University groups ask us for a wheeled mobile manipulator: a robot vehicle that carries its own electronics, sensors and a seven-axis arm with a gripper. They use it for research in buildings and on campus paths.

1. We need 40 a year at a build cost of 30,000 euros or less. We are a sheet metal and machining shop. Tooling for the whole product may cost 15,000 euros, and two fitters assemble it.
2. With the arm parked it must fit within 1,200 mm long, 800 mm wide and 1,500 mm high, and weigh no more than 140 kg.
3. It crosses 20 mm door sills, climbs ramps of 1 in 10, clears 80 mm, turns round within 5 m and reaches 2 m/s on closed ground.
4. It runs on 24 V, like our chargers, for 2.5 hours at 320 W on average. One person changes the battery without lifting gear.
5. The arm carries 5 kg at its tool flange, tool included, and returns to a taught point within 0.1 mm. The flange follows ISO 9409-1-50-4-M6.
6. The gripper takes objects 60 mm wide and 1.5 kg heavy from benches 700 to 1,000 mm high, 300 mm beyond the vehicle's front.
7. It carries these bought items:
   - a lidar, 98 mm across and 100 mm high, on three M4 screws on a 76 mm circle, with a clear level view all round while the arm is parked
   - two survey antennas, 155 mm across with 5/8-11 threads, at least 700 mm apart
   - a 10.4 inch screen, VESA 75
8. Touching a person with its front or rear must stop it, as must a stop button and the remote control.
9. Without power, the arm and gripper keep their load, and people can push the vehicle.
10. It works outdoors in rain. The electronics can be reached without taking the arm off.

**Design reasoning**

**What the sills and ramps ask of the wheels**

I budget 110 kg for the vehicle. The pieces add up to 125 kg, so I size with 125, about 610 N on each axle.

The sill decides the wheels. Pushing an undriven wheel of radius r over a step h takes √(2rh−h²)/(r−h) of its load. Two drive wheels with 100 mm castors would turn on the spot, but the castors need 1.33 × 610 = 811 N at a 20 mm sill. Wheels of 320 mm need 0.55 × 610 = 336 N. Four steered and driven wheels would also do it, with eight motors where three are enough, and the cost aim rules them out. So the front wheels steer and the rear wheels drive.

Each rear wheel has a 350 W gear motor giving 20 N m rated and 50 N m peak. Together they push with 2 × 20 / 0.16 = 250 N, or 625 N at peak. A 1 in 10 ramp with 3% rolling drag takes 125 × 9.81 × 0.13 = 159 N. At 900°/s the wheels run at 2.5 m/s. Each axle turns in two 6004 bearings in its own housing, so the gearbox carries torque only.

**Four wheels on uneven ground**

On a rigid frame, one wheel on a sill lifts another. Four sprung wheels would cure that with many more pieces. I let the front axle rock on one pin by ±2.5°, which allows 562 × tan 2.5° = 25 mm between its wheels. Two coil springs centre it, and rubber buffers meet it after about 1°. The box floor is 20 mm above the tyres, and 8 mm with the axle at its stop.

**Steering**

A geared servo stands on a bracket at the axle and turns a crank by ±32°. Two tie rods turn the knuckles, about 26° on the inner wheel and 19° on the outer. The kingpins stand 76 mm inside the tyres' middles, and I allow 44 mm for the contact patch, so the lever is √(76² + 44²) = 88 mm. Turning the tyres at standstill takes about 610 N × 0.7 × 88 mm = 38 N m at the kingpins, or 26 N m at the crank. The servo gives 25 N m rated and 50 N m peak, so it does this on its peak for a moment.

**Frame, box and mast without moulds**

At 40 a year, a moulded body would use up the tooling money. The large plates and skins are laser-cut, and folded where their shape asks for it:
- The frame is 6 mm S235 plate with 12 mm at the front axle's pin, a 4 mm belly and a 3 mm tail plate.
- The skins of box and mast are 1.5 mm DC01, welded and painted.
- The deck is 4 mm aluminium and weighs 3.9 kg. The same plate in steel would weigh 11.5 kg.

The arm doesn't rely on the deck for stiffness. Its plate is bolted through the deck into bosses in two 40 × 20 × 3 cross tubes. At J2's peak of 82 N m, each of the four bolts, 150 mm apart, sees 82 / 0.15 / 2 = 273 N.

**Where the sensors can see**

The lidar stands on the mast, with its window starting 1,231 mm above the floor, over the parked arm and its cable. One antenna stands on a shelf behind the mast and the other on the hood, 820 mm apart. Side by side on the mast they would span 700 + 155 = 855 mm, more than the 800 mm allowed. The screen stands on the deck behind the mast.

**Arm joints**

From shoulder to flange the arm is 256 + 210 + 144 = 610 mm. Held straight out, the loads are:

| Joint | Load | Arm's own weight | Total | Rated |
|---|---|---|---|---|
| J2 | 5 × 9.81 × 0.610 = 30 N m | 16 N m | 46 N m | 52 N m |
| J4, and J3 with the elbow bent | 5 × 9.81 × 0.354 = 17 N m | 5 N m | 22 N m | 31 N m |
| J6, and J5 with the wrist bent | 5 × 9.81 × 0.144 = 7 N m | 0.6 N m | 7.7 N m | 10 N m |

Three joint sizes therefore serve seven axes. Planetary gears with 5 arc minutes of play would let the flange wander by 0.9 mm, so I use 100:1 strain wave sets with crossed roller bearings. Each joint is a hollow cartridge with a frameless motor, a brake, and encoders on both motor and output. The largest motor gives 0.7 × 100 × 0.75 = 52 N m. The sprung brakes slip at 70, 45 and 22 N m: above rated torque, so they hold the load, and below peak, so they spare the gears.

The six links are hollow, with 4 mm walls. Six dies would break the tooling budget, and milling the hollows from solid is slow. They are sand-cast in A356, each on one core, and machined only at their three openings. Housings, shafts and cups are turned.

**Gripper**

A self-locking linear servo pushes a crosshead with 300 N. Two bell cranks turn that into 150 × 12 / 45 = 40 N at each pad, before friction. Parallel links keep the pads square while they open to 70 mm. The palm is two identical milled shells.

**Stopping on contact**

Rubber switch edges on both bumpers are 24 mm deep. Edges 540 mm wide would leave the tyres outside them. At full lock the inner tyre reaches 389 mm from the vehicle's middle: 205 mm to the kingpin, 76 × cos 26° = 68 mm to the wheel's middle and 116 mm for the turned tyre. So the edges reach 392 mm to each side, and 395 mm with their caps. The front bar stands 9 mm ahead of the turned tyres, so its length costs no bench reach.

Near people a safety controller holds the vehicle at 0.15 m/s, from which I estimate 13 mm to a stop. On closed ground a key lifts that limit, but the vehicle then moves only while the operator holds a hold-to-run button on the remote. The remote's receiver has one fail-safe contact for stop and one for this button. Both are wired to this controller, as are stop button and edges. It brakes the drives at once and cuts their power after one second.

**Cables and supply**

The battery holds 24 V × 40 Ah = 960 Wh. It lies between the axles and slides out sideways behind a door. Power and CAN run through the arm as loose leads in 6.6 mm tubes on the joint axes, with a spare turn in each link. Their plugs pass the tubes, so a joint board comes off without soldering. The wrist camera's cable hangs outside in loops.

**Assembly and service**

The fitters build the joint cartridges on the bench and join them to the links from the base outward. The frame gets its front axle, bumpers and battery, then the rear drives and the wheels, then the box with its electronics, then the deck with mast and screen, and last the arm and side panels. Two windows behind each side panel give access to the electronics with the arm in place. Deck and windows lie on sponge strips, and cables pass through sealing grommets.

**Check against the brief**

1. Cost: not costed. Three motors for the chassis, three joint sizes, folded sheet and sand castings serve it. Both that and the tooling, mostly six patterns and core boxes, need quotes before release.
2. Size: met, 1,082 × 790 × 1,313 mm. Mass: met on paper at 110 to 125 kg, to be weighed.
3. Ground:
   - Ramp: met, 159 of 250 N.
   - Clearance: met, 95 mm under the frame at the rear axle.
   - Turning circle: met. The rear axle's middle runs on a radius of about 1.55 m, so the ends of the front bar need 2 × √((1.55 + 0.40)² + 0.86²) = 4.3 m.
   - Speed: met, 2.5 m/s.
   - Sill: to be tested. The motors have the force, but the rear tyres need a grip of 0.55, which a wet floor may not give. If they slip, the front wheels must be driven too.
4. Running time: met, 960 / 320 = 3 hours from a full new pack, so 2.5 hours use five sixths of it. A pack worn below that must be replaced. Battery change: met, the pack weighs 7.8 kg.
5. Payload: met at every joint with the load's centre at the flange. About 45 mm beyond it, 5 kg brings J6 to its rated torque. Flange: met in the nominal sizes of its screws, pin, centring bore and outside. The bore's H7 and the outside's h8 aren't in the model yet and must be added. The last joint is 62 mm across where the standard has 63, so the flange has a rim turned to 63 mm. Return within 0.1 mm: to be tested.
6. Opening: met, 70 mm. Bench reach: met at 700 mm with the gripper tilted 30° down, as the wrist is then √(434² + 27²) = 435 mm from the shoulder, of 466 mm. At 1,000 mm the gripper must come in level over the bench. If it holds an object 70 mm above the top, 300 mm out, the wrist is √(394² + 218²) = 450 mm from the shoulder, within its 466 mm. Flat objects at that height are missed with the gripper level, as its plug hangs 69 mm under the axis. The plug must move to the flange's side, so that the gripper can reach them tilted about 10° down, or the arm must grow. Then they are to be tested. Grip on 1.5 kg: to be tested. The servo's size and force must be confirmed with its supplier.
7. Lidar view: met, about 45 mm over the parked arm's cable. Antenna spacing: met, 820 mm. Screen: met, on VESA 75 holes. The arm hides part of the front antenna's sky, and mast and lidar hide part of the rear one's. Reception is to be tested, and longer stems fitted if it fails, with the antennas kept below the lidar's window and clear of the arm.
8. Button and remote: met by the wiring. Contact: met for legs across the full width, as the edges reach 392 mm to each side and the tyres 389 mm at full lock. A toe under the bar can still meet a tyre first, and only the low speed protects people there. This stays open: each tyre needs a low switching guard, and the buyer must say if it may hang below 80 mm. With the key turned for full speed, the edges can't stop it in time. So that speed is only for ground fenced off from others, with the operator holding the hold-to-run button. The stopping distance is to be tested.
9. Holding without power: met by the brakes, which slip above every load in the table, and the self-locking screw. Pushing: not fully shown. A lever on each wheel motor latches its brake open, and the tyres drag with 125 × 9.81 × 0.03 = 37 N. The unpowered gears' drag must be measured, and the steering needs a release if it doesn't follow.
10. Access: met by hand through the windows of 164 × 126 mm. To lift out the whole electronics tray, deck and arm must come off. Rain: to be tested.

The fingertips reach 786 mm from a shoulder 852 mm up, so the arm can't pick things off the floor. I accept that for a compact arm that serves benches. A kerb hit by one front wheel at full speed, which I estimate at 2.4 kN, would bring 6 mm plates at the axle's pin to about their yield point of 235 N/mm². Twice the thickness at least halves the stress, to about 235 / 2 = 118 N/mm², and two thirds of yield are 157. So these plates are 12 mm thick. Only in the recesses for the pin's head and nut, where they bend least, do 6 mm remain. The kerb is to be tested too.

design.py (build123d, millimetres) builds the pieces and their assembly, and ends with product, the parts list, where each made piece names the folder of its shop programs. Its other words: bodies: what moves as one, the first standing still; joins: how the copies of a body hold; joints: a tree, each at 0 in the pose drawn; stops: copies that meet at the end of a range; loops: pins that close a linkage; couples: gears, screws, belts and cables; rolls: how it runs on the floor; springs: their two ends; cables: drawn only; order: each copy with the way it comes from, and how far; show: about six seconds of the product at work; along: threaded on before the wire is fixed; bends: pressed aside as the other moves; yearly: how many are made in a year; spec: the ratings, loads, sizes and flows of such a product; drives: what moves each axis; tools: tool points with their payload; tolerances: datums, sizes and fits that matter, by piece. Part 1 of 6:

FILE: design.py
"""Wheeled mobile manipulator: front-steered chassis, equipment box, sensor mast, seven-axis arm and gripper."""

from collections import defaultdict
from functools import cache
from itertools import combinations
from math import atan2, copysign, cos, degrees, hypot, pi, radians, sin, tan
from typing import NamedTuple

from build123d import *


# ---------------------------------------------------------------- shop standards
PITCH = {2.5: 0.45, 3: 0.5, 4: 0.7, 5: 0.8, 6: 1.0, 8: 1.25, 10: 1.5, 12: 1.75}  # ISO metric coarse
CLEAR = {2.5: 2.7, 3: 3.4, 4: 4.5, 5: 5.5, 6: 6.6, 8: 9.0, 10: 11.0}  # ISO 273
CAP_HEAD = {2.5: 4.5, 3: 5.5, 4: 7.0, 5: 8.5, 6: 10.0, 8: 13.0}  # ISO 4762
BUTTON_HEAD = {3: 5.7, 4: 7.6, 5: 9.5, 6: 10.5}  # ISO 7380
CLINCH = {5: (6.4, 8.7, 2), 6: (8.7, 11, 4)}  # self-clinching nuts: shank, body, height
SUNK_HEAD = 2.24  # ISO 10642, times the thread
BONDED_SEAL, SEAL_RING, BONDED_LIP = {5: (5.7, 7.4, 9), 6: (6.7, 8.2, 10)}, 1, 0.15  # bore of the lip, bore and outside of the steel ring; the ring's thickness; the lip stands so far proud
PRESS = 0.02  # interference of a pressed seat
DRIVE_FIT = 0.03  # interference of a pressed seat that carries a motor's torque
JOURNAL = 0.01  # interference of a ball bearing in its seat, k5 and N7; and its play where it must slide
SLIP = 0.04  # play of a pilot
LEAD_IN = 0.5
BOND = 0.05  # gap of a glued seat
RETAINED = 0.03  # gap of a bearing that is bedded in retaining compound
RACEWAY = 0.4  # depth of the groove in a ball bearing's inner ring
SEAM, BUTT = 0.1, 0.02  # root gaps of sheet metal welds: within a piece, and a side between two
SKIN, GAUGE, FLOOR, PLATE = 1.5, 3.0, 4.0, 6.0  # steel sheet: covers, brackets, floors under the drives, frame
EDGE_BREAK, SHORT_EDGE, RUN_OUT = 0.3, 6.5, 1  # large cut pieces have their edges brushed, all but the short ones at corners and reliefs; small ones are tumbled

# ---------------------------------------------------------------- chassis
AXLE_X = 308  # half the wheelbase
TYRE_D, TYRE_W, RIM_D, RIM_W = 320, 125, 152, 88  # 13x5.00-6, as inflated
AXLE_Z = TYRE_D / 2
WHEEL_Y = 281  # half the track
HUB_FACE, HUB_D, HUB_FLANGE, HUB_PILOT = 294, 108, 10, 50
RIM_DISC, WHEEL_PCD = 3, 85
REAR_WHEEL_TURN, FRONT_WHEEL_TURN = 33, 44
FRAME_Y = 140  # half the width
FRAME_BOTTOM, FRAME_TOP = 168, 280
FRAME_IN = FRAME_Y - PLATE
TAIL_X, TAIL_Z, NOSE_X = -440, (240, 304), 424
BELLY_Z = 180
BAY_X, BAY_TOP = (-122, 140), 266  # battery bay
BULKHEAD_X = (-240, BAY_X[0], BAY_X[1] + PLATE)  # front faces
BULKHEAD_LIP, BULKHEAD_SCREW = 38, 27
CABLE_WAY, CABLE_WAY_AT = (96, 44), (62, 222)  # slots in the bulkheads, and their y and z
BATTERY, BATTERY_NOOK = (260, 297, 84), (75, 62, 66)  # the nook, at its rear left corner, takes the plug
BATTERY_RUNNER = (20, 2)  # the pack slides on two of these, and water runs off between them
BATTERY_PLUG, PLUG_AT, PLUG_POLES = (48, 16, 35), (100, 222), 16  # Anderson SB50; its y and z, and the distance between its poles
DOOR_PAD, DOOR_PADS = (40, 14, 5), [(-98, 190), (116, 190)]  # foam, squeezed by 30%
DOOR_Y, DOOR_Z = 153.5, (172, 280)
DOOR_SCREWS = [(-149, 187), (-149, 257), (167, 187), (167, 227)]
SIDE_SCREWS = [(-410, 286), (206, 227), (224, 257), (237, 241)]  # they close the threads for accessories
RAIL_Y, RAIL_W, RAIL_X = 120, 15, (-340, 380)
RAIL_SCREWS = (BULKHEAD_X[0] - BULKHEAD_SCREW, BULKHEAD_X[2] - BULKHEAD_SCREW, AXLE_X - 45)
BUMPER_X, BUMPER_Z = (-490, 504), 187  # inner faces; the front one stands clear of the tyres at full lock
BUMPER, BUMPER_GROOVE, BUMPER_CAP = (20, 784, 24), (5, 3), 3  # it reaches across the tyres, also at full lock
SAFETY_EDGE = 24
BRACKET_SCREWS, BRACKET_FOOT, BRACKET_H = (92, 110), 26, 24  # the screws lie so far from the bar
DRAIN_D, DRAINS = 12, [(x, y) for x in (-184, -60, 80) for y in (-100, 100)]  # in the cable bay and under the battery

# Rear axle
DRIVE_D, DRIVE_FACE, DRIVE_LEN, DRIVE_PCD, DRIVE_PILOT = 80, 198, 190, 70, 60  # flange of a size 80 planetary gearbox
DRIVE_BRAKE, BRAKE_LEVER = (74, 18, 52), (8, 85, 8)  # the brake's diameter, and its ends from the motor's back; rod, length and stud of its hand release
AXLE_HOUSING_D, AXLE_FLANGE_D, AXLE_PCD, AXLE_FLANGE, AXLE_NOSE_D = 92, 124, 108, 8, 54
REAR_BEARING, REAR_BEARING_Y = (20, 42, 12), (212, 256)  # 6004
AXLE_ENDS, AXLE_WASHER = (170, 304), 4
KEY, KEY_Y, KEYWAY = (6, 25), (185, 288.5), 2.8  # DIN 6885 6x6x25
CIRCLIP = (44.5, 1.75)  # DIN 472 42x1.75
HUB_SPACER, REAR_HUB_D = (26, 8), 44  # the spacer bears on the inner ring alone

# Front axle
BEAM, BEAM_WALL, KINGPIN_Y = 40, 3, 205
BUSH = (12, 18, 12, 24, 3)  # bore, outside, length, flange, flange thickness
FORK, END_PLAY = 70, 0.6  # over the cheeks of a knuckle and of the axle's pivot
PIVOT_PLATE, PIVOT_RECESS = 12, 24  # thick enough for a kerb at full speed; the pin's head and nut sit in recesses
BOSS_D, BOSS_LEN = 25, FORK - 2 * (PLATE + BUSH[4]) - END_PLAY
KNUCKLE_WEB, KNUCKLE_W, KNUCKLE_BEND = 35, 44, 10
STEER_ARM, CRANK_PIN = (-72, -20), (50, 14)
STEER_X, STEER_D, STEER_LEN, STEER_PCD, STEER_PILOT = AXLE_X + STEER_ARM[0] - CRANK_PIN[0], 60, 125, 52, 40  # flange of a size 60 planetary gearbox
STEER_SHAFT, STEER_KEY, STEER_KEYWAY = (14, 5, 35), (5, 25), 2.3  # its shoulder and end lie so far from the flange; DIN 6885 5x5x25
CRANK_HUB_D, CRANK_WASHER = 28, 3
LINKAGE_Z = AXLE_Z - FORK / 2
BALL_W, ROD_END = 12, 30
TIE_ROD, TIE_ROD_D, TIE_THREAD = 130, 10, 15  # it bears 5 kN, twice what a kerb at full speed gives
FRONT_BEARING, FRONT_BEARING_Y = (17, 35, 10), (254, 292)  # 6003
HUB_END, HUB_CAP_PCD = 304, 43
AXLE_ROCK = 2.5
BUFFER, BUFFER_Y, BUFFER_GAP, BUFFER_PLATE = (20, 15), 120, 2, (30, 28)  # the beam meets the rubber after one degree
SPRING_Y, SPRING_D, SPRING_WIRE, SPRING_SEAT = 85, 30, 4, 3
SPRING_COILS, SPRING_FREE = 8, 100
SPRING_LEN = FRAME_TOP - PLATE - AXLE_Z - BEAM / 2 - 2 * SPRING_SEAT

# ---------------------------------------------------------------- equipment box
BOX_Y = 262  # half the width
BOX_BOTTOM, DECK_Z, DECK_T = 340, 600, 4  # the floor is 20 over the tyres, 8 with the axle at its stop
BOX_TOP = DECK_Z - DECK_T
SIDE_X = (-331, 357)
REAR_END, FRONT_END = (-423, 180), (472, 130)  # x and half width of the end faces
GROOVE = (427, 476)
HOOD_X, HOOD_DROP = 300, 84
DECK_SCREWS = [(x, s * y) for x, y in ((-401, 120), (-305, 244), (-149, 244), (156, 244), (276, 244)) for s in (-1, 1)]
GASKET, GASKET_GAP, DECK_FRAME_T = (10, 3), 2, 2  # sponge strip under the deck, squeezed by a third
GASKET_LINE = [(-390, 180), (-330, 233), (292, 233)]  # its outer edge, inside the deck's screws
CROSS_TUBE, THREAD_BOSS, BOSS_HEAD = (40, 20, 3), 14, 18  # under the arm
FLOOR_RIB, FLOOR_RIB_X = (20, 20, 2), (-305, 150, 320)  # they carry the walls on the rails
WINDOW, WINDOW_SEAL = (164, 126), 15  # for service, behind each pane, and the width of the sponge strip round it
PANEL_TOP, PANEL_BORDER = 589, 26
CROSS_X, CROSS_Z, CROSS_SLOT = (-168, 187), 458, (14, 88, 10)  # slots: from, to, width
PANEL_SCREWS = [(x + a * 104, CROSS_Z + b * 73) for x in CROSS_X for a in (-1, 1) for b in (-1, 1)]
PANE, PANE_T, PANE_HOLE = (232, 170), 2, 8.5  # the standoffs pass through it with room for it to swell
PANEL_POST, STANDOFF_D = 22, 7.1  # the panel is screwed down on its standoffs, and only the window seal presses the pane
LEDGE_HOLES, LEDGE_HOLE = {-1: [(-410, 105)], 1: [(425, 160), (444, 115)]}, 8
LAMP_AT, LAMP_D = (405, 115), 22
SONAR_AT, SONAR_D = (55, 382), 20
STOP_AT, SWITCH_AT, CHARGE_AT = (60, 538), (130, 538), (125, 382)  # y and z on the rear face
KEY_AT, RELEASE_AT = (-10, 538), (-80, 538)  # the key for full speed, and the button that frees the vehicle from what it has run into
WHIP_Y, WHIP_Z, WHIP_OUT, WHIP_LEN = (-150, -105), 368, 29, 120
FAN_X, FAN, FAN_HOLES, GUARD_WIRE, FAN_FILTER = 215, (80, 25), 71.5, 1.6, (84, 8)
TRAY_X, TRAY, TRAY_T, TRAY_POST = -115, (340, 400), 5, 12
TRAY_SCREWS = [(TRAY_X + a * 158, b * 188) for a in (-1, 1) for b in (-1, 1)]
TRAY_Z = BOX_BOTTOM + TRAY_POST + TRAY_T
WHEEL_DRIVER, DRIVER_POST = ((138, 85), (72, 170, 44)), 25  # its middle and size; it stands over a floor rib, beside the fan and between the cross tubes
DRIVER_Z = BOX_BOTTOM + DRIVER_POST
POWER_WAY, STEERING_WAY, EDGE_WAYS = (-190, 35), (172, -70), {-1: (-400, 95), 1: (440, 95)}  # cable holes in the floor
POWER_LEADS = {  # x and y from the middle of the hole, and diameter
    "plus": (15, 12, 7), "minus": (17, -6, 7), "left phases": (-2, 16, 9), "right phases": (-2, -16, 9), "left encoder": (-16, 7, 6), "right encoder": (-16, -7, 6)}
STEERING_LEADS = {"supply": (-2, 0, 6), "CAN": (3.4, 0, 3)}
UNITS = {  # middle on the tray, size
    "Computer": ((-30, -105), (130, 160, 62)), "Router": ((-205, -135), (90, 100, 30)), "RTK receiver": ((-215, -34), (80, 50, 24)),
    "Inertial unit": ((0, 20), (36, 36, 22)), "Converter": ((0, 135), (74, 74, 32)), "Fuse holder": ((-105, 40), (30, 56, 28)), "Fuse block": ((-56, 44), (50, 82, 30)),
    "Main contactor": ((-115, 140), (44, 44, 52)), "Rail contactor": ((-65, 140), (44, 44, 52)), "Precharge resistor": ((38, 35), (20, 50, 16)),
    "Safety controller": ((-128, -125), (46, 124, 85)), "Brake resistor": ((-141, 12), (36, 90, 26)), "Precharge relay": ((-262, 40), (30, 30, 32)),
    "Remote receiver": ((-266, 120), (26, 50, 30))}
CASES = {**UNITS, "Wheel driver": WHEEL_DRIVER}
SOCKETS = {  # they face forward (1), rearward (-1) or up (0), and lie in this order along y
    "Computer": (1, ["router", "lidar", "screen", "camera", "supply", "RTK", "CAN", "inertial"]),
    "Router": (-1, ["supply", "aerial", "computer", "arm"]),
    "Remote receiver": (-1, ["aerial", "safety", "CAN"]),
    "RTK receiver": (-1, ["computer", "supply", "front antenna", "rear antenna"]),
    "Safety controller": (0, ["release", "key", "rear edge", "stop button", "remote", "relay", "board", "supply", "front edge", "arm", "driver", "rail contactor", "main contactor"]),
    "Wheel driver": (0, ["right phases", "right encoder", "left encoder", "left phases", "minus", "return", "CAN out", "stop", "CAN in", "resistor", "rail"])}
UNIT_EAR, SOCKET, SOCKET_INSET, PLUG_ROOM = 6, (14, 10, 6), 10, 45  # a socket's largest width, its height and depth; a plug and its cable's bend take so much before it
CHASSIS_BOARD, CHASSIS_BOARD_AT, CHASSIS_BOARD_HOLES, BOARD_POST, BOARD_T = (110, 80), (-195, 120), (100, 70), 10, 1.6

BOARD_PORTS = {  # plugs of the chassis board
    "supply": (-32, 31), "safety": (-12, 32), "contactor": (4, 32), "lamps": (18, 32), "fan": (33, 32),
    "rear sonars": (-32, -32), "front sonars": (-14, -32), "precharge": (2, -32), "computer": (17, -32), "drives": (33, -32)}

# ---------------------------------------------------------------- mast and sensors
MAST_BACK, SPINE_X, MAST_TOP = -298, -261, 1105
MAST_FOOT_Y, MAST_TOP_Y, MAST_RECESS = 125, 65, 22  # half widths
PLINTH_Z, CORE_Z, CAP_Z = 683, 718, 1067
PLINTH_X, CORE_X, CAP_X = (-39, -60), (-109, -177), (-166, -173)  # front edges, below and above
MAST_SCREWS = [(x, s * 102) for x in (-275, -65) for s in (-1, 1)]
MAST_WAY, MAST_WAY_D, UPSTAND = (-190, 0), 70, 18  # its collar stands above any water on the deck
GLAND_Z, GLAND_THREAD, GLAND_BORE, GLAND_H = 650, 32, 24, 18  # finished leads pass its bore with their plugs
GLAND_LEADS = {"power": (-5.5, 0, 7.5), "network": (3.7, -5.3, 5), "camera": (3.7, 5.3, 4.5)}  # across, up and diameter
MAST_HOLES = {1: 665, -1: 890}  # heights of the cable holes in the back, for screen and antenna
LIDAR_WAY_X, SHELF_WAY_X = MAST_BACK + 12, -366
SHELF_X, SHELF_Y, SHELF_Z = -470, 50, 919
SHELF_SIDE = ((-425, 14), (-393, 48))  # x and depth where the flange deepens
LIDAR_X, LIDAR_D, LIDAR_H, LIDAR_PCD, LIDAR_LEAD = -232, 98, 100, 76, -33
LIDAR_WINDOW = (18, 91)
DOUBLER_X = (-274, -178)  # under the lidar post
POST_D, POST_H, POST_PCD, LIDAR_PLATE = 38, 100, 26, (100, 8)
POST_SCREWS = (0, 130, 230)  # uneven, so that the lidar goes on one way only
ANTENNA_D, ANTENNA_H, ANTENNA_RIM = 155, 56, (26, 36)
ANTENNA_STUD, ANTENNA_PITCH = 15.875, 2.309  # 5/8-11 UNC
ANTENNA_LEAD, TNC = 46, (11.1, 0.907)  # TNC socket, 7/16-28 UNEF
REAR_ANTENNA_X, REAR_STEM, MAGNET = -433, 88, (87, 12)
FRONT_ANTENNA_X, FRONT_STEM, ANTENNA_FOOT_Z = 387, 20, 570
STEM_NUT, STEM_STUD, HOOD_WAY = (23.8, 9.5), 13, 20  # the lock nut holds the front antenna with its socket over the hole in the hood
HOOD_GRIP = 8.5  # bore of the hood's grommet, which is stretched over the plug's boot of 10
STEM_D = 18
SCREEN, SCREEN_TILT, SCREEN_AT = (18, 240, 178), 12, (-356, 604)  # x and z of the lower rear edge
VESA, VESA_Z = 75, 75  # VESA 75
SCREEN_BACK = (6, 22)  # its rear cover stands so far proud, and so far inside the rim
STAND_SCREWS = [(-322, s * 30) for s in (-1, 1)]

# ---------------------------------------------------------------- arm
ARM_X, ARM_PLATE, ARM_PLATE_T, ARM_BOLT = 156, 180, 12, 75
SHOULDER_H, UPPER_ARM, FOREARM, HAND = 240.5, 256, 210, 144
SHOULDER_POSE, ELBOW_POSE, WRIST_POSE = -63, 118, 70
J1_GAP, J3_GAP, J5_GAP, J7_GAP = 107, 140, 129, 116  # from the pitch axis before each roll joint to its gap; for J1, from J2
FOOT_D, FOOT_PCD, BASE_BORE = 94, 81, 68
FOOT_PIN, FOOT_PINS, FOOT_PIN_HOLE, DECK_PIN_HOLE = (4, 20), (0, 120), 4.05, 4.1  # two dowels through base, plate and deck
PIN_PATCH, BOSS_SEAL_D = (20, 1), 32  # under the deck: the patch that closes a dowel's hole, and the sponge ring round each arm bolt's boss
EARTH_AT = (235, 24)  # angle and height of the base's earth screw
PANEL_Z, PORT_Z, AERIAL_Z, AERIAL_OUT, AERIAL_LEN = (20, 78), (30, 50), 68, 14, 34
CONTROLLER, CONTROLLER_HOLES = (44, 44, 14), 36
CAST_WALL, CORE_ROUND = 4, 3.5
CUP_LEN, CUP_WEB, CUP_WALL, SPIGOT_LEN, SPIGOT_WALL = 19, 6.5, 4.5, 12, 5
OUTPUT_FACE, GAP = 2, 0.5
STRETCH, BAND_STRETCH = 0.978, 0.99  # bores of gap seal and screw band, as shares of their seats
SEAL_W, SEAL_T, SEAL_LIP, BAND_Z, BAND_W, BAND_GROOVE = 6, 1.5, 0.7, 12.5, 7.5, 0.7
TAP_RING, CUP_HOLE = 8, 17
BAND_SCREWS = (30, 90, 150, 210, 270, 340)  # uneven, so that a link goes on one way only
CAP_H, CAP_SPIGOT = 5, 4
CORD, CORD_Z, CORD_GROOVE = 1, -2.1, (1.4, 0.8)  # O-ring of a cap, and the width and depth of its groove
# Inside of a joint
ROTOR_BEARING, TUBE_BEARING = (12, 21, 5), (8, 12, 2.5)  # 6801, MR128
SHAFT_BORE, TUBE_D, TUBE_WALL, TUBE_HEAD = 9, 8, 0.7, (9, 2)
WASHER, WASHER_GAP, WASHER_NIP = (17.4, 20.6, 0.25), 1.5, 0.2  # the wave washer is 2.6 high when free, and presses with 12 to 24 N over the scatter of its gap
END_TURNS, WAVE_W, BRAKE_LEN, BRAKE_EAR, BOARD_GAP = 3, 6, 7, 2, 12
CUP_FLOOR, RACE_Z = -7, -3.7  # floor of the flexspline's cup, middle of the rollers
NOSE_Z = CUP_FLOOR - WASHER_GAP  # front of the rotor's front bearing
WAVE_SEAT, WAVE_SHOULDER, SHIELD_T = 14, 16, 1
ROTOR_HUB, HUB_SEAT = (15.5, 14), 5  # its diameter and flats; how far the shaft reaches behind the housing
CODE_DISC, DISC_GAP, DISC_TRACK = (17, 26, 1), 2.65, 10.7  # motor encoder, optical: its distance from the board, and the radius of its chip
OUTPUT_MAGNET, MAGNET_GAP, MAGNET_TRACK = (14, 3), 1.8, 8.5  # output encoder, magnetic; its chip sees 44 mT radially and 44 mT round the ring
MAGNET_SPACER = (10, 1.2)  # between the tube bearing's inner ring and the magnet: its shoulder, and its distance from the rotor
CLOCK_PIN, PIN_HOLE = 3, 3.05  # the dowels that clock housing and output
BOARD_HOLE, PHASE_HOLE = 7.5, 3.2
BUS_PADS, PAD_INSET = {"plus": (21, 40), "minus": (-21, -40), "CAN": (61.5, -61.5), "tool": (80, -80)}, 3.3  # in and out, in degrees from the board's third post; distance from its rim
PHASE_PADS, BUS_WIRE_HOLE, PHASE_WIRE_HOLE = (-8.8, -1.6, 5.6), 2.15, {49: 1.75, 41: 1.15}  # for wires of 1.5 mm2, and for the tails of the phase plugs
PHASE_PLUG, PHASE_PLUG_LEN, PHASE_LEAD = {49: 3, 41: 2.4}, 7, {49: 2.1, 41: 1.4}  # diameters by the board's size; the motor's half of each plug passes its hole in the housing
BUS_PLUG, SIGNAL_PLUG = (3.6, 20), (4.2, 14)  # mated; each half passes the cable tube beside the leads that are in it
PLUG_ROW = {"plus": -4.5, "CAN": 0, "minus": 4.5}  # side by side in a link
LEAD_RISE, SLACK_TURN, SLACK_Z = 7.5, 14, 15  # the leads' height over a board; their spare turn, and its distance from the gap
SADDLE, SADDLE_POST = (10, 6, 1), (5, 4)  # radius, width and thickness of the bow that the twisting leads are tied to; height of its standoff, and the depth of that one's thread
TIE_HOLE, TIE_ANGLES = 2.4, (-78, -52, -26, 26, 52, 78)  # each lead lies between two


class Joint(NamedTuple):
    """One size of joint. z runs along its axis, from the gap between its two links toward the output."""
    name: str
    d: float  # outside
    gear: tuple  # reducer: size, outside, rear face, seat of the screw heads
    mount: tuple  # thread, circle, length of the through screws, length of the two that hold the cartridge together
    output: tuple  # boss, thread, circle, count
    motor: tuple  # outside, air gap, rotor bore, stack
    brake: tuple  # outside, circle of its ears
    board: float
    barrel: tuple  # as a pitch joint: half width, y of the gap, cap, cap's bore

    can = property(lambda j: j.motor[0] + 4)
    shield = property(lambda j: max(j.can, round(2.54 * j.gear[0]) + 3))
    seam = property(lambda j: j.gear[2] - 5)
    stack = property(lambda j: (j.gear[2] - 4.5 - j.motor[3], j.gear[2] - 4.5))
    floor = property(lambda j: j.stack[0] - END_TURNS - 0.5)
    rear = property(lambda j: j.floor - ROTOR_BEARING[2] - 1)
    board_z = property(lambda j: j.rear - BRAKE_EAR - BOARD_GAP)


# The reducers are cup sets of sizes 20, 17 and 14 at their full catalogue lengths of 33.5, 32.5 and 28.5;
# their maker builds them with the output bearing into rings that suit these joints
LARGE = Joint("large", 80, (20, 72, -31.5, -6), (4, 63, 40, 30), (50, 4, 40, 10), (46, 32, 22, 22), (34, 41), 49, (68.5, -31.5, 67, 57))
MEDIUM = Joint("medium", 72, (17, 65, -30.5, -5), (3, 58, 40, 30), (47, 4, 36, 8), (46, 32, 22, 13), (34, 41), 49, (62.5, -28.5, 60, 51))
SMALL = Joint("small", 62, (14, 55, -26.5, -6), (3, 48, 35, 25), (38, 3, 24, 8), (38, 26, 17, 10), (28, 34), 41, (56.5, -26.5, 52, 44))


class Link(NamedTuple):
    """A cast link: a barrel on the pitch axis (y) and a neck along x to a roll joint."""
    pitch: Joint
    roll: Joint
    ear: bool  # it is turned by the pitch joint, and holds the roll joint; else the other way round
    blend: float  # radius between barrel and neck
    rows: list  # x, y from, y to, half height, fullness

    end = property(lambda k: k.rows[-1][0])


SHOULDER = Link(LARGE, LARGE, False, 6, [
    (14, 12, 54, 22, 2.4), (30, 10, 55, 22, 2.4), (42, 7, 54, 22, 2.4), (52, -4, 52, 23, 2.3), (62, -19, 48, 27, 2.1), (71, -31, 44, 33, 2), (80, -38, 41, 38, 2), (J1_GAP - CUP_LEN, -40, 40, 40, 2)])
UPPER_ROOT = Link(LARGE, MEDIUM, True, 3.5, [
    (14, -61.5, -37.5, 29, 2.6), (30, -62.5, -36.5, 30, 2.6), (42, -61.5, -32.5, 30, 2.7), (48, -59, -10, 30, 2.9), (55, -56, 16, 30.5, 2.9), (64, -51, 30, 31, 2.7), (78, -43, 34, 32.5, 2.3), (94, -37, 36, 35.5, 2),
    (J3_GAP + MEDIUM.seam, -36, 36, 36, 2)])
ELBOW = Link(MEDIUM, MEDIUM, False, 6, [
    (12, 13, 48, 20, 2.4), (28, 11, 49, 20, 2.4), (39, 9, 49, 20, 2.4), (52, -2, 47, 21, 2.3), (64, -17, 44, 25, 2.1), (75, -28, 40, 30, 2), (86, -34, 37, 34.5, 2), (UPPER_ARM - J3_GAP - CUP_LEN, -36, 36, 36, 2)])
FOREARM_ROOT = Link(MEDIUM, SMALL, True, 3.5, [
    (12, -55.5, -34.5, 25, 2.6), (26, -56.5, -33.5, 26, 2.6), (38, -55.5, -29.5, 26, 2.7), (44, -53, -8, 26, 2.9), (51, -50, 14, 26.5, 2.9), (60, -44.5, 26, 27, 2.7), (72, -37, 29.5, 28.5, 2.3), (87, -32, 31, 30.7, 2),
    (J5_GAP + SMALL.seam, -31, 31, 31, 2)])
WRIST = Link(SMALL, SMALL, False, 6, [
    (10, 11, 43, 17, 2.4), (23, 9, 44, 17, 2.4), (33, 7, 43, 17, 2.4), (42, -1, 41, 18, 2.2), (50, -14, 38, 21, 2), (56, -25, 34, 26, 2), (FOREARM - J5_GAP - CUP_LEN, -31, 31, 31, 2)])
HAND_ROOT = Link(SMALL, SMALL, True, 2.5, [
    (10, -49.5, -31.5, 21, 2.6), (22, -50.5, -30.5, 22, 2.6), (33, -50.5, -28.5, 23, 2.7), (37, -49, -9, 24, 2.9), (41, -47.5, 13, 25, 2.9), (47, -44, 26, 26, 2.7), (59, -36.5, 29.5, 27.5, 2.3), (74, -31.5, 31, 30.7, 2),
    (J7_GAP + SMALL.seam, -31, 31, 31, 2)])

# ---------------------------------------------------------------- tool
FLANGE_LEN = HAND - J7_GAP
TOOL_PCD, TOOL_BORE, TOOL_RIM, TOOL_PIN = 50, 31.5, 63, 6  # ISO 9409-1-50-4-M6
TOOL_PLUG_Z, TOOL_PILOT, TOOL_DOWEL = 22, 3, (-5, 16)  # the dowel: from, length
TOOL_PIN_POSITION = 0.03  # zone of the pin's hole in flange and adapter, from their pilot
CAMERA, CAMERA_X, CAMERA_SCREWS, CAMERA_PLATE = (25, 90, 25), 97, 45, 5
ADAPTER_D, ADAPTER_T, TONGUE = 62, 11, (8, 30, 13)
PALM_Z, PALM_T = CAMERA_PLATE + ADAPTER_T, 15
PALM_SCREWS = [(9, PALM_Z + 7), (20, 58)]
PIVOT_LEN, PIVOT_HOLE = 24, (3.02, 12.8)  # the pivots slip into blind holes of both shells, and are shut in
CRANK_AT, FOLLOWER_AT = (16, 85), (28, 75)  # y and z of the pivots
FINGER_LINK, LINK_T, LINK_W, PIN_D, LINK_PLAY = 45, 8, 8, 3, 0.3
FINGER_OPEN, FINGER_SHUT, CRANK_ARM = 43, -6, 12
FINGER_T, FINGER_LEN, PAD_T = 18, 46, 2
FINGER_SLOT, CROSSHEAD_SLOT = 6, 6.5  # floors of the slots, from the pins
PAD_FACE = CRANK_AT[0] + FINGER_LINK * sin(radians(FINGER_SHUT))
HALF_SWING = (FINGER_OPEN - FINGER_SHUT) / 2
STROKE = 2 * CRANK_ARM * tan(radians(HALF_SWING))
SERVO, SERVO_Z = (22, 32, 34), 32  # its motor, 12 by 26, lies on one side of the rod and its driver on the other, with the gears behind them


# ================================================================ sketches and features
DOWN = (Align.CENTER, Align.CENTER, Align.MAX)
UP = (Align.CENTER, Align.CENTER, Align.MIN)


def polygon(points, corners):
    """A flat face through points in space; a corner's number is its radius, or its chamfer if negative."""
    stops = []
    for before, here, after, size in zip(points[-1:] + points, points, points[1:] + points[:1], corners):
        a, b = (before - here).normalized(), (after - here).normalized()
        half = radians(a.get_angle(b)) / 2
        leg = size / tan(half) if size > 0 else -size
        crown = here + (a + b).normalized() * (size / sin(half) - size) if size > 0 else None
        stops.append((here + a * leg, crown, here + b * leg))
    edges = []
    for (start, crown, end), (following, _, _) in zip(stops, stops[1:] + stops[:1]):
        if crown is not None:
            edges.append(Edge.make_three_point_arc(start, crown, end))
        elif (end - start).length > 1e-6:
            edges.append(Edge.make_line(start, end))
        if (following - end).length > 1e-6:
            edges.append(Edge.make_line(end, following))
    return Face(Wire(edges))


def sketch(points, plane=Plane.XY):
    """A closed outline of (u, v) or (u, v, corner) on a plane."""
    return polygon([plane.from_local_coords((p[0], p[1], 0)) for p in points], [p[2] if len(p) > 2 else 0 for p in points])


def half_section(points):
    """The half section of a round piece, from (diameter, z) or (diameter, z, corner)."""
    return sketch([(p[0] / 2, *p[1:]) for p in points], Plane.XZ)


def both_sides(points):
    """An outline that is symmetric about its v axis, from its right half."""
    return points + [(-p[0], *p[1:]) for p in points[::-1] if p[0]]


def facing(at, normal, x_dir=None):
    return Location(Plane(origin=at, x_dir=x_dir, z_dir=normal))


def circle_of(pcd, count, z=0, start=0):
    return [Rot(0, 0, start + 360 * k / count) * Pos(pcd / 2, 0, z) for k in range(count)]


def at_angles(pcd, angles, z=0):
    return [Rot(0, 0, angle) * Pos(pcd / 2, 0, z) for angle in angles]


def round_the_rim(d, angles, z):
    """Places on a cylinder, facing outward."""
    return [at * Rot(0, 90, 0) for at in at_angles(d, angles, z)]


def drilled(places, d, depth, lead=0.0):
    """Holes along -z of each place; on a curved face they begin by lead outside it."""
    with Locations(*[at * Pos(0, 0, lead) for at in places]):
        Cylinder(d / 2, depth + lead, align=DOWN, mode=Mode.SUBTRACT)


def bored(at, d, depth):
    """A seat with its lead-in."""
    drilled([at], d, depth)
    with Locations(at * Pos(0, 0, 0.1)):
        Cone(d / 2, d / 2 + LEAD_IN + 0.1, LEAD_IN + 0.1, align=DOWN, mode=Mode.SUBTRACT)


def tapped(places, thread, depth):
    """Blind threads, with three pitches of core hole under them."""
    drilled(places, thread, depth)
    drilled(places, thread - PITCH[thread], depth + 3 * PITCH[thread])


def countersunk(places, thread, depth, below=0.0):
    drilled(places, CLEAR[thread], depth)
    mouth = SUNK_HEAD * thread / 2 + below + 0.05
    with Locations(*[at * Pos(0, 0, 0.05) for at in places]):
        Cone(CLEAR[thread] / 2, mouth, mouth - CLEAR[thread] / 2, align=DOWN, mode=Mode.SUBTRACT)


def slotted(places, length, width, depth):
    with BuildSketch(*[Plane(at) for at in places], mode=Mode.PRIVATE) as slots:
        SlotOverall(length, width)
    for face in slots.sketch.faces():
        extrude(face, -depth, mode=Mode.SUBTRACT)


def socket(z, across, depth):
    with BuildSketch(Plane.XY.offset(z), mode=Mode.PRIVATE) as key:
        RegularPolygon(across / 2, 6, major_radius=False)
    extrude(key.sketch, -depth, mode=Mode.SUBTRACT)


def hexagon(across, z0, z1):
    with BuildSketch(Plane.XY.offset(z0), mode=Mode.PRIVATE) as flats:
        RegularPolygon(across / 2, 6, major_radius=False)
    extrude(flats.sketch, z1 - z0)


class Facet(NamedTuple):
    """One flat face of a sheet metal skin, anticlockwise as seen from outside."""
    points: list
    corners: list
    normal: Vector


def facet(outward, *points):
    spots, corners = [Vector(p[:3]) for p in points], [p[3] if len(p) > 3 else 0 for p in points]
    normal = sum((a.cross(b) for a, b in zip(spots, spots[1:] + spots[:1])), Vector()).normalized()
    return Facet(spots, corners, normal) if normal.dot(Vector(outward)) > 0 else Facet(spots[::-1], corners[::-1], -normal)


def common_edges(f, g):
    """Where two facets meet: the edge's number in f, its start and direction, and the stretch along it."""
    for k, (a, b) in enumerate(zip(f.points, f.points[1:] + f.points[:1])):
        along = (b - a).normalized()
        for c, d in zip(g.points, g.points[1:] + g.points[:1]):
            low, high = max(0, (d - a).dot(along)), min((b - a).length, (c - a).dot(along))
            if high - low > 1 and max((p - a).cross(along).length for p in (c, d)) < 0.02:
                yield k, a, along, low, high


def folded(facets, t, beside=(), radius=None):
    """Sheet metal under a skin of facets. Each facet is bent up from the first one that it meets;
    all other common edges, with the facets of the pieces beside it too, are open corners for welding."""
    radius = radius or t
    parent = {k: next(i for i in range(k) if any(common_edges(f, facets[i]))) for k, f in enumerate(facets) if k}
    flats, folds = [], {}
    for i, f in enumerate(facets):
        face, count = polygon(f.points, f.corners), len(f.points)
        for j, g in enumerate([*facets, *beside]):
            for k, a, along, low, high in common_edges(f, g) if g is not f else ():
                inward, angle = f.normal.cross(along), f.normal.get_angle(g.normal)
                convex, bent = g.normal.dot(inward) < 0, parent.get(i) == j or parent.get(j) == i
                back = ((radius if bent else 0) + t * convex) * tan(radians(angle / 2)) + (0 if bent else SEAM if j < len(facets) else BUTT)
                turns = [(f.points[(m + 1) % count] - f.points[m % count]).cross(f.points[(m + 2) % count] - f.points[(m + 1) % count]).dot(f.normal) for m in (k - 1, k)]
                free = [low < 0.02 and turns[0] > 0, high > (f.points[(k + 1) % count] - a).length - 0.02 and turns[1] > 0]
                cuts = [(low - 4 * back * free[0], high + 4 * back * free[1], back)]
                cuts += [(*span, back + t) for span, open_end in zip(((low - t, low), (high, high + t)), free) if bent and not open_end]  # bend reliefs
                for s0, s1, depth in cuts:
                    face = face - polygon([a + along * s + inward * w for s, w in ((s0, -1), (s1, -1), (s1, depth), (s0, depth))], [0] * 4)
                if bent:
                    folds[i, j] = (a + inward * back, along, inward, convex, angle)
        face = max(face.faces(), key=lambda piece: piece.area)
        for corner in map(Vector, face.vertices()):
            ways = [along for (own, _), (start, along, *_) in folds.items() if own == i and (corner - start).cross(along).length < 0.01]
            if len(ways) == 2 and 0.3 < abs(ways[0].dot(ways[1])) < 0.99:
                face = face - Face(Wire.make_circle(t, Plane(corner, z_dir=f.normal)))  # relief where two bends meet at a blunt corner
        flats.append(face.faces()[0])
    solids = [Solid.extrude(face, f.normal * -t) for face, f in zip(flats, facets)]
    for child, base in parent.items():
        start, along, inward, convex, angle = folds[base, child]
        spans = [[(Vector(v) - start).dot(along) for v in flats[i].vertices() if (Vector(v) - folds[i, j][0]).cross(along).length < 0.01] for i, j in ((base, child), (child, base))]
        ends, normal = [start + along * max(map(min, spans)), start + along * min(map(max, spans))], facets[base].normal
        edge = polygon([ends[0], ends[1], ends[1] - normal * t, ends[0] - normal * t], [0] * 4)
        solids.append(Solid.revolve(edge, angle, Axis(start - normal * (radius + t), along) if convex else Axis(start + normal * radius, -along)))
    return solids[0].fuse(*solids[1:], tol=1e-4).clean() if parent else solids[0]


def seam_roots(skin):
    """The lines along which the pieces of a welded skin touch."""
    roots = []
    for one, other in combinations(skin.values(), 2):
        for f, g in ((f, g) for f in one for g in other):
            for _, a, along, low, high in common_edges(f, g):
                convex = g.normal.dot(f.normal.cross(along)) < 0
                start = a - (f.normal + g.normal) * (SKIN * convex / (1 + f.normal.dot(g.normal)))
                roots.append((start + along * low, along, high - low))
    return roots


def brushed(blank, roots=(), open_holes=False):
    """A cut piece with its square edges broken. The roots of weld seams and the round holes that a fitting covers stay square, and the break runs out before a cramped corner."""
    on_root = lambda p: any((p - start).cross(along).length < EDGE_BREAK and 0 < (p - start).dot(along) < length for start, along, length in roots)
    faces_at, edges_at = defaultdict(list), defaultdict(list)
    for face in blank.faces():
        for edge in face.edges():
            faces_at[edge].append(face)
    for edge in faces_at:
        for corner in edge.vertices():
            edges_at[corner].append(edge.length)
    clear, wedges = [], []
    for edge, faces in faces_at.items():
        if len(faces) == 2 and (open_holes or not edge.is_closed) and edge.length > SHORT_EDGE and not on_root(edge @ 0.5):
            a, b = (face.normal_at(edge @ 0.5) for face in faces)
            if abs(a.dot(b)) > 0.1 or blank.is_inside(edge @ 0.5 + (a - b) * 0.01):
                continue
            if edge.is_closed or all(len(edges_at[corner]) == 3 and min(edges_at[corner]) > EDGE_BREAK for corner in edge.vertices()):
                clear.append(edge)
            else:
                start, way = edge @ 0 + (edge % 0) * RUN_OUT, edge % 0
                section = polygon([start + (a * u + b * v) * EDGE_BREAK for u, v in ((1, 1), (1, -2), (-2, 1))], [0] * 3)
                wedges.append(Solid.extrude(section, way * (edge.length - 2 * RUN_OUT)))
    with BuildPart() as piece:
        add(blank.solid().chamfer(EDGE_BREAK, None, clear))
        if wedges:
            add(wedges, mode=Mode.SUBTRACT)
    return piece.part


def evenly(rows, count=40):
    """Rows at even steps, on curves that pass through the given ones and never overshoot them."""
    steps = [hypot(b[0] - a[0], max(abs(v - u) for u, v in zip(a[1:4], b[1:4]))) for a, b in zip(rows, rows[1:])]
    rates = [[(v - u) / h for u, v in zip(a, b)] for a, b, h in zip(rows, rows[1:], steps)]
    slopes = [rates[0], *([2 * p * q / (p + q) if p * q > 0 else 0 for p, q in zip(a, b)] for a, b in zip(rates, rates[1:])), rates[-1]]
    out = []
    for i in range(count):
        s, k = i * sum(steps) / (count - 1), 0
        while k < len(steps) - 1 and s > steps[k]:
            s, k = s - steps[k], k + 1
        t, h = s / steps[k], steps[k]
        out.append([(1 + 2 * t) * (1 - t) ** 2 * a + t * (1 - t) ** 2 * h * p + t * t * (3 - 2 * t) * b + t * t * (t - 1) * h * q for a, b, p, q in zip(rows[k], rows[k + 1], slopes[k], slopes[k + 1])])
    return out


def oval(x, y0, y1, h, n):
    """A full ellipse across x: n is 2 for a true one, and more for a squarer one."""
    turns = [2 * pi * k / 16 for k in range(16)]
    reach = [(abs(cos(t)) ** n + abs(sin(t)) ** n) ** (-1 / n) for t in turns]
    points = [Vector(x, (y0 + y1) / 2 - (y1 - y0) / 2 * r * cos(t), h * r * sin(t)) for t, r in zip(turns, reach)]
    return Face(Wire([Edge.make_spline(points, periodic=True, parameters=list(range(17)))]))


# ================================================================ standard parts
@cache
def make_cap_screw(d, length):
    with BuildPart() as screw:
        revolve(half_section([(0, -length), (d, -length, -0.12 * d), (d, 0), (CAP_HEAD[d], 0), (CAP_HEAD[d], d, -0.1 * d), (0, d)]), Axis.Z)
        socket(d, 0.8 * d, 0.55 * d)
    return screw.part


@cache
def make_button_screw(d, length):
    with BuildPart() as screw:
        revolve(half_section([(0, -length), (d, -length, -0.12 * d), (d, 0), (BUTTON_HEAD[d], 0), (BUTTON_HEAD[d], 0.1 * d), (1.3 * d, 0.55 * d, 0.5 * d), (0, 0.55 * d)]), Axis.Z)
        socket(0.55 * d, 0.62 * d, 0.33 * d)
    return screw.part


@cache
def make_sunk_screw(d, length):
    with BuildPart() as screw:
        revolve(half_section([(0, -length), (d, -length, -0.1 * d), (d, (1 - SUNK_HEAD) * d / 2), (SUNK_HEAD * d, 0), (0, 0)]), Axis.Z)
        socket(0, 0.62 * d, 0.4 * d)
    return screw.part


def make_wheel_bolt():
    with BuildPart() as bolt:
        revolve(half_section([(0, -16), (8, -16, -0.6), (8, 0), (0, 0)]), Axis.Z)
        hexagon(13, 0, 5.3)
    return bolt.part


def make_nut(d, across, height, collar=0):
    with BuildPart() as nut:
        hexagon(across, 0, height)
        if collar:
            revolve(half_section([(0, height), (0.94 * across, height), (0.8 * across, height + collar), (0, height + collar)]), Axis.Z)
        Hole(d / 2)
    return nut.part


def make_ring(bore, outside, z0, z1):
    with BuildPart() as ring:
        revolve(half_section([(bore, z0), (outside, z0), (outside, z1), (bore, z1)]), Axis.Z)
    return ring.part


def make_inner_ring(bearing):
    bore, outside, width = bearing
    land, middle = bore + 0.32 * (outside - bore), width / 2
    with BuildPart() as ring:
        revolve(half_section([(bore, 0), (land, 0), (land, middle - RACEWAY), (land - 2 * RACEWAY, middle), (land, middle + RACEWAY), (land, width), (bore, width)]), Axis.Z)
    return ring.part


def make_outer_ring(bearing):
    """With its seals, which stand back from the ring's faces, and its balls, drawn as one ridge in the inner ring's raceway"""
    bore, outside, width = bearing
    inner, race, middle = bore + 0.32 * (outside - bore) + 0.1, outside - 0.3 * (outside - bore), width / 2
    with BuildPart() as ring:
        revolve(half_section([(inner, 0.3), (race, 0.3), (race, 0), (outside, 0), (outside, width), (race, width), (race, width - 0.3), (inner, width - 0.3),
                              (inner, middle + RACEWAY), (inner - 2 * RACEWAY, middle), (inner, middle - RACEWAY)]), Axis.Z)
    return ring.part


def make_dowel(d, length):
    with BuildPart() as pin:
        revolve(half_section([(0, 0), (d, 0, -0.3), (d, length, -0.3), (0, length)]), Axis.Z)
    return pin.part


def make_clinch_nut(d):
    shank, body, height = CLINCH[d]
    with BuildPart() as nut:
        revolve(half_section([(d, -0.9), (shank, -0.9), (shank, 0), (body, 0), (body, height), (d, height)]), Axis.Z)
    return nut.part


def make_grommet(hole, leads, lean=0):
    """Pushed into the sheet of the covers, cone first; z = 0 on the outer face. Its membrane is pierced for each lead (x, y, diameter), and grips it."""
    well, lip, barb, low = hole - 4.6, hole + 3, hole + 0.8, -SKIN - 3
    with BuildPart() as grommet:
        revolve(half_section([(0, 2), (lip, 2, 0.7), (lip, 0), (hole, 0), (hole, -SKIN), (barb, -SKIN), (hole - 1, low), (well, low, 0.5), (well, 0), (0, 0)]), Axis.Z)
        for x, y, d in leads:
            drilled([Pos(x, -y, 0) * Rot(0, lean, 0)], d, 12, 8)
    return grommet.part


def make_bonded_ring(d):
    _, bore, outside = BONDED_SEAL[d]
    return make_ring(bore, outside, 0, SEAL_RING)


def make_bonded_lip(d):
    bore, root, _ = BONDED_SEAL[d]
    crest, high = bore + 0.4 * (root - bore), SEAL_RING + BONDED_LIP
    with BuildPart() as lip:
        revolve(half_section([(bore, 0.3 * SEAL_RING), (crest, -BONDED_LIP), (root, 0), (root, SEAL_RING), (crest, high), (bore, 0.7 * SEAL_RING)]), Axis.Z)
    return lip.part


def make_wave_washer():
    """Three waves; z = 0 on its seat."""
    bore, outside, t = WASHER
    wave = (WASHER_GAP + WASHER_NIP - t) / 2
    rim = lambda d: Edge.make_spline([(d / 2 * cos(a), d / 2 * sin(a), wave + wave * cos(3 * a)) for a in map(radians, range(0, 360, 10))], periodic=True)
    with BuildPart() as washer:
        extrude(Face.make_surface_from_curves(rim(bore), rim(outside)), t, dir=(0, 0, 1))
    return washer.part


def make_spacer(thread, across, length, stud, depth=7):
    """Hexagon standoff, male and female."""
    with BuildPart() as spacer:
        hexagon(across, 0, length)
        Cylinder(thread / 2, stud, align=DOWN)
        drilled([Pos(0, 0, length)], thread, depth)
    return spacer.part


# ================================================================ joint cartridge
def mount_circle(j, z):
    return circle_of(j.mount[1], 6, z)


def keeper_circle(j, z):
    return circle_of(j.mount[1], 2, z, 30)


def output_circle(j, z):
    return circle_of(j.output[2], j.output[3], z, 90 + 180 / j.output[3])


def mount_pin(j, z):
    return Pos(0, j.mount[1] / 2, z)


def output_pin(j, z):
    return Pos(0, j.output[2] / 2, z)


def ear_circle(j, z):
    """The three ears of the brake, facing the rear."""
    return [at * Rot(180, 0, 0) for at in circle_of(j.brake[1], 3, z, 270)]


def phase_holes(j, z):
    """One for each of the motor's wires, between the brake and the stator's seat."""
    return at_angles(j.motor[0] - 2 * PAD_INSET, [round(degrees(atan2(y, -x))) for x, y in phase_pads(j)], z)


def bus_pad(j, core, way, more=0.0):
    """x and y of a lead's pad on the joint's board; way is 1 for the lead that comes in, and -1 for the one that goes on."""
    r, angle = j.board / 2 - PAD_INSET, radians(BUS_PADS[core][way < 0] + way * more)
    return -r * sin(angle), -r * cos(angle)


def phase_pads(j):
    return [(x, j.brake[0] / 2 + 2.5) for x in PHASE_PADS]


def board_frame(j):
    """The board lies face down behind its joint."""
    return Pos(0, 0, j.board_z) * Rot(0, 180, 0)


def make_joint_housing(j):
    """The rear bearing is bedded against its shoulder, and locates the rotor both ways."""
    stator, seat, bore = j.motor[0] + BOND, j.floor - ROTOR_BEARING[2], ROTOR_BEARING[1] + RETAINED
    back, ledge = j.gear[2], j.gear[2] - SHIELD_T
    with BuildPart() as housing:
        revolve(half_section([
            (j.gear[1], 0, -0.4), (j.d - 2 * SEAL_T, 0), (j.d - 2 * SEAL_T, -SEAL_W), (j.d, -SEAL_W, -0.3), (j.d, j.seam, -0.6), (j.can - SLIP, j.seam), (j.can - SLIP, j.rear, -0.6),
            (17, j.rear), (17, seat), (bore, seat), (bore, j.floor, -0.4), (stator - 2, j.floor), (stator - 2, j.stack[0]), (stator, j.stack[0]),
            (stator, ledge, -0.5), (j.shield, ledge), (j.shield, back), (j.gear[1], back)]), Axis.Z)
        drilled(mount_circle(j, back), CLEAR[j.mount[0]], back - j.seam)
        drilled(keeper_circle(j, back), j.mount[0], back - j.seam)
        drilled([mount_pin(j, back)], CLOCK_PIN - PRESS, back - j.seam)
        drilled(ear_circle(j, j.rear), 2.5, j.floor - j.rear)
        drilled(phase_holes(j, j.floor), PHASE_HOLE, j.floor - j.rear)
    return housing.part


def make_grease_shield(j):
    """Keeps the reducer's grease from the motor."""
    return make_ring(WAVE_SHOULDER + 0.8, j.shield - 0.3, 0, SHIELD_T)


def make_rotor_shaft(j):
    """Wave generator, both bearings and the rear hub each go on up to a shoulder."""
    journal, seat, front = ROTOR_BEARING[0] + JOURNAL, j.motor[2] - BOND, NOSE_Z - ROTOR_BEARING[2]
    cam, relief, low, end = WAVE_SEAT + DRIVE_FIT, WAVE_SEAT - 0.2, j.gear[2] + 0.5, j.rear - HUB_SEAT
    with BuildPart() as shaft:
        revolve(half_section([
            (SHAFT_BORE, NOSE_Z), (journal, NOSE_Z, -0.4), (journal, front), (relief, front), (relief, low + WAVE_W + 1), (cam, low + WAVE_W), (cam, low), (WAVE_SHOULDER, low),
            (WAVE_SHOULDER, j.stack[1] + 1), (seat, j.stack[1] + 1, -0.2), (seat, j.stack[0]), (seat + 2, j.stack[0]),
            (seat + 2, j.floor + 0.5), (14.5, j.floor + 0.5), (14.5, j.floor), (journal, j.floor), (journal, end, -0.4), (SHAFT_BORE, end)]), Axis.Z)
    return shaft.part


def make_cable_tube(j):
    """Its head sets its depth in the output."""
    bore, (head, height), end = TUBE_D - 2 * TUBE_WALL, TUBE_HEAD, j.board_z + MAGNET_GAP
    with BuildPart() as tube:
        revolve(half_section([(bore, OUTPUT_FACE), (head, OUTPUT_FACE), (head, OUTPUT_FACE - height), (TUBE_D, OUTPUT_FACE - height), (TUBE_D, end), (bore, end)]), Axis.Z)
    return tube.part


def make_stator(j):
    outside, gap, _, _ = j.motor
    low, high = j.stack
    with BuildPart() as stator:
        revolve(half_section([(gap, low), (gap + 2, low), (gap + 2, low - END_TURNS, -0.8), (outside - 3, low - END_TURNS, -0.8), (outside - 3, low), (outside, low),
                              (outside, high), (outside - 3, high), (outside - 3, high + END_TURNS, -0.8), (gap + 2, high + END_TURNS, -0.8), (gap + 2, high), (gap, high)]), Axis.Z)
        with Locations(*circle_of(gap, 12, (low + high) / 2)):
            Box(1.6, 1.2, high - low, mode=Mode.SUBTRACT)  # slot mouths
    return stator.part


def make_magnet_ring(j):
    return make_ring(j.motor[2], j.motor[1] - 1, *j.stack)

def make_circular_spline(j):
    """With the outer race of the crossed roller bearing."""
    size, outside, back, heads = j.gear
    race, room, teeth = j.output[0] + 0.2, j.output[0] + 3.4, 2.54 * size + 0.2
    with BuildPart() as ring:
        revolve(half_section([(race, -GAP), (outside - SLIP, -GAP), (outside - SLIP, back, -0.3), (teeth, back), (teeth, back + 7), (room, back + 7), (room, CUP_FLOOR + 1),
                              (race, CUP_FLOOR + 1), (race, RACE_Z - 1.3), (race + 2.6, RACE_Z), (race, RACE_Z + 1.3)]), Axis.Z)
        drilled(mount_circle(j, 0) + keeper_circle(j, 0), CLEAR[j.mount[0]], -back)
        drilled(mount_circle(j, 0) + keeper_circle(j, 0), CAP_HEAD[j.mount[0]] + 0.4, -heads)
        drilled([mount_pin(j, back + 5)], PIN_HOLE, 5)
    return ring.part


def make_flexspline(j):
    """With the inner race, the output boss, and the seat in which the rotor's front bearing slides under its wave washer. Teeth and rollers are not drawn"""
    cup, boss, lip = 2.54 * j.gear[0], j.output[0] - SLIP, j.gear[2] + 0.5
    seat, mouth, floor = ROTOR_BEARING[1] + JOURNAL, NOSE_Z - ROTOR_BEARING[2], CUP_FLOOR + 0.6
    with BuildPart() as output:
        revolve(half_section([(TUBE_D + BOND, OUTPUT_FACE), (boss, OUTPUT_FACE, -0.3), (boss, RACE_Z + 1.3), (boss + 2.6, RACE_Z), (boss, RACE_Z - 1.3), (boss, floor), (cup, floor),
                              (cup, lip), (cup - 1.2, lip), (cup - 1.2, CUP_FLOOR), (seat + 4, CUP_FLOOR), (seat + 4, mouth), (seat, mouth, -0.4), (seat, CUP_FLOOR),
                              (TUBE_D + BOND, CUP_FLOOR)]), Axis.Z)
        drilled([Pos(0, 0, OUTPUT_FACE)], TUBE_HEAD[0] + 0.2, TUBE_HEAD[1])
        drilled(output_circle(j, OUTPUT_FACE), j.output[1], 8)
        drilled([output_pin(j, OUTPUT_FACE)], CLOCK_PIN - PRESS, 4)
    return output.part


def make_wave_generator(j):
    outside, low = 2.54 * j.gear[0] - 1.4, j.gear[2] + 0.5
    high, bore = low + WAVE_W, WAVE_SEAT
    with BuildPart() as cam:
        revolve(half_section([(bore, low, -0.3), (outside, low), (outside, high), (outside - 3, high), (outside - 3, high - 1), (outside - 9, high - 1), (outside - 9, high), (bore, high)]), Axis.Z)
    return cam.part


def make_brake_body(j):
    """Coil and sprung locking plate; z = 0 on the housing's rear face."""
    outside, pcd = j.brake
    with BuildPart() as brake:
        revolve(half_section([(17, 0), (outside, 0), (outside, -BRAKE_LEN), (17, -BRAKE_LEN), (17, -6), (outside - 4, -6), (outside - 4, -4.3), (17, -4.3)]), Axis.Z)
        with Locations(*circle_of(pcd - 3, 3, 0, 270)):
            Box(8, 7, BRAKE_EAR, align=DOWN)
        drilled(circle_of(pcd, 3, 0, 270), CLEAR[2.5], BRAKE_EAR)
    return brake.part


def make_brake_disc(j):
    """The wheel that the locking plate catches; above its rating it slips in its clutch. Notches and clutch are not drawn"""
    d, flats = ROTOR_HUB
    with BuildPart() as disc:
        with BuildSketch(Plane.XY.offset(-4.4)):
            Circle(j.brake[0] / 2 - 4.5)
            with BuildSketch(mode=Mode.SUBTRACT):
                Circle(d / 2 + 0.05)
                Rectangle(2 * d, flats + 0.06, mode=Mode.INTERSECT)
        extrude(amount=-1.5)
    return disc.part


DISC_Z = DISC_GAP - BRAKE_EAR - BOARD_GAP  # the code disc's face, from the housing's rear face
HUB_FLANGE_Z, TUBE_BEARING_Z = -BRAKE_LEN - 0.4, -HUB_SEAT - 0.5 - TUBE_BEARING[2]


def make_rotor_hub():
    """Drives the brake's wheel by two flats, and carries the code disc and the cable tube's bearing; z = 0 on the housing's rear face."""
    (d, flats), (pilot, outside, t) = ROTOR_HUB, CODE_DISC
    bore, seat, floor = ROTOR_BEARING[0] + JOURNAL - DRIVE_FIT, TUBE_BEARING[1] + BOND, TUBE_BEARING_Z + TUBE_BEARING[2]
    with BuildPart() as hub:
        revolve(half_section([(bore, -0.5, -0.3), (d, -0.5, -0.4), (d, HUB_FLANGE_Z), (outside, HUB_FLANGE_Z), (outside, DISC_Z + t), (pilot - BOND, DISC_Z + t), (pilot - BOND, DISC_Z),
                              (OUTPUT_MAGNET[0] + 1, DISC_Z), (OUTPUT_MAGNET[0] + 1, TUBE_BEARING_Z), (seat, TUBE_BEARING_Z, -0.3), (seat, floor), (10.8, floor), (10.8, -HUB_SEAT), (bore, -HUB_SEAT)]), Axis.Z)
        with Locations(*[(0, s * (flats / 2 + 1), HUB_FLANGE_Z) for s in (-1, 1)]):
            Box(d, 2, BRAKE_LEN, align=UP, mode=Mode.SUBTRACT)
    return hub.part


def make_line_plug(d, length):
    """Both halves, mated; about its middle."""
    with BuildPart() as plug:
        revolve(half_section([(0, -length / 2), (d, -length / 2, -0.4), (d, length / 2, -0.4), (0, length / 2)]), Axis.Z)
    return plug.part
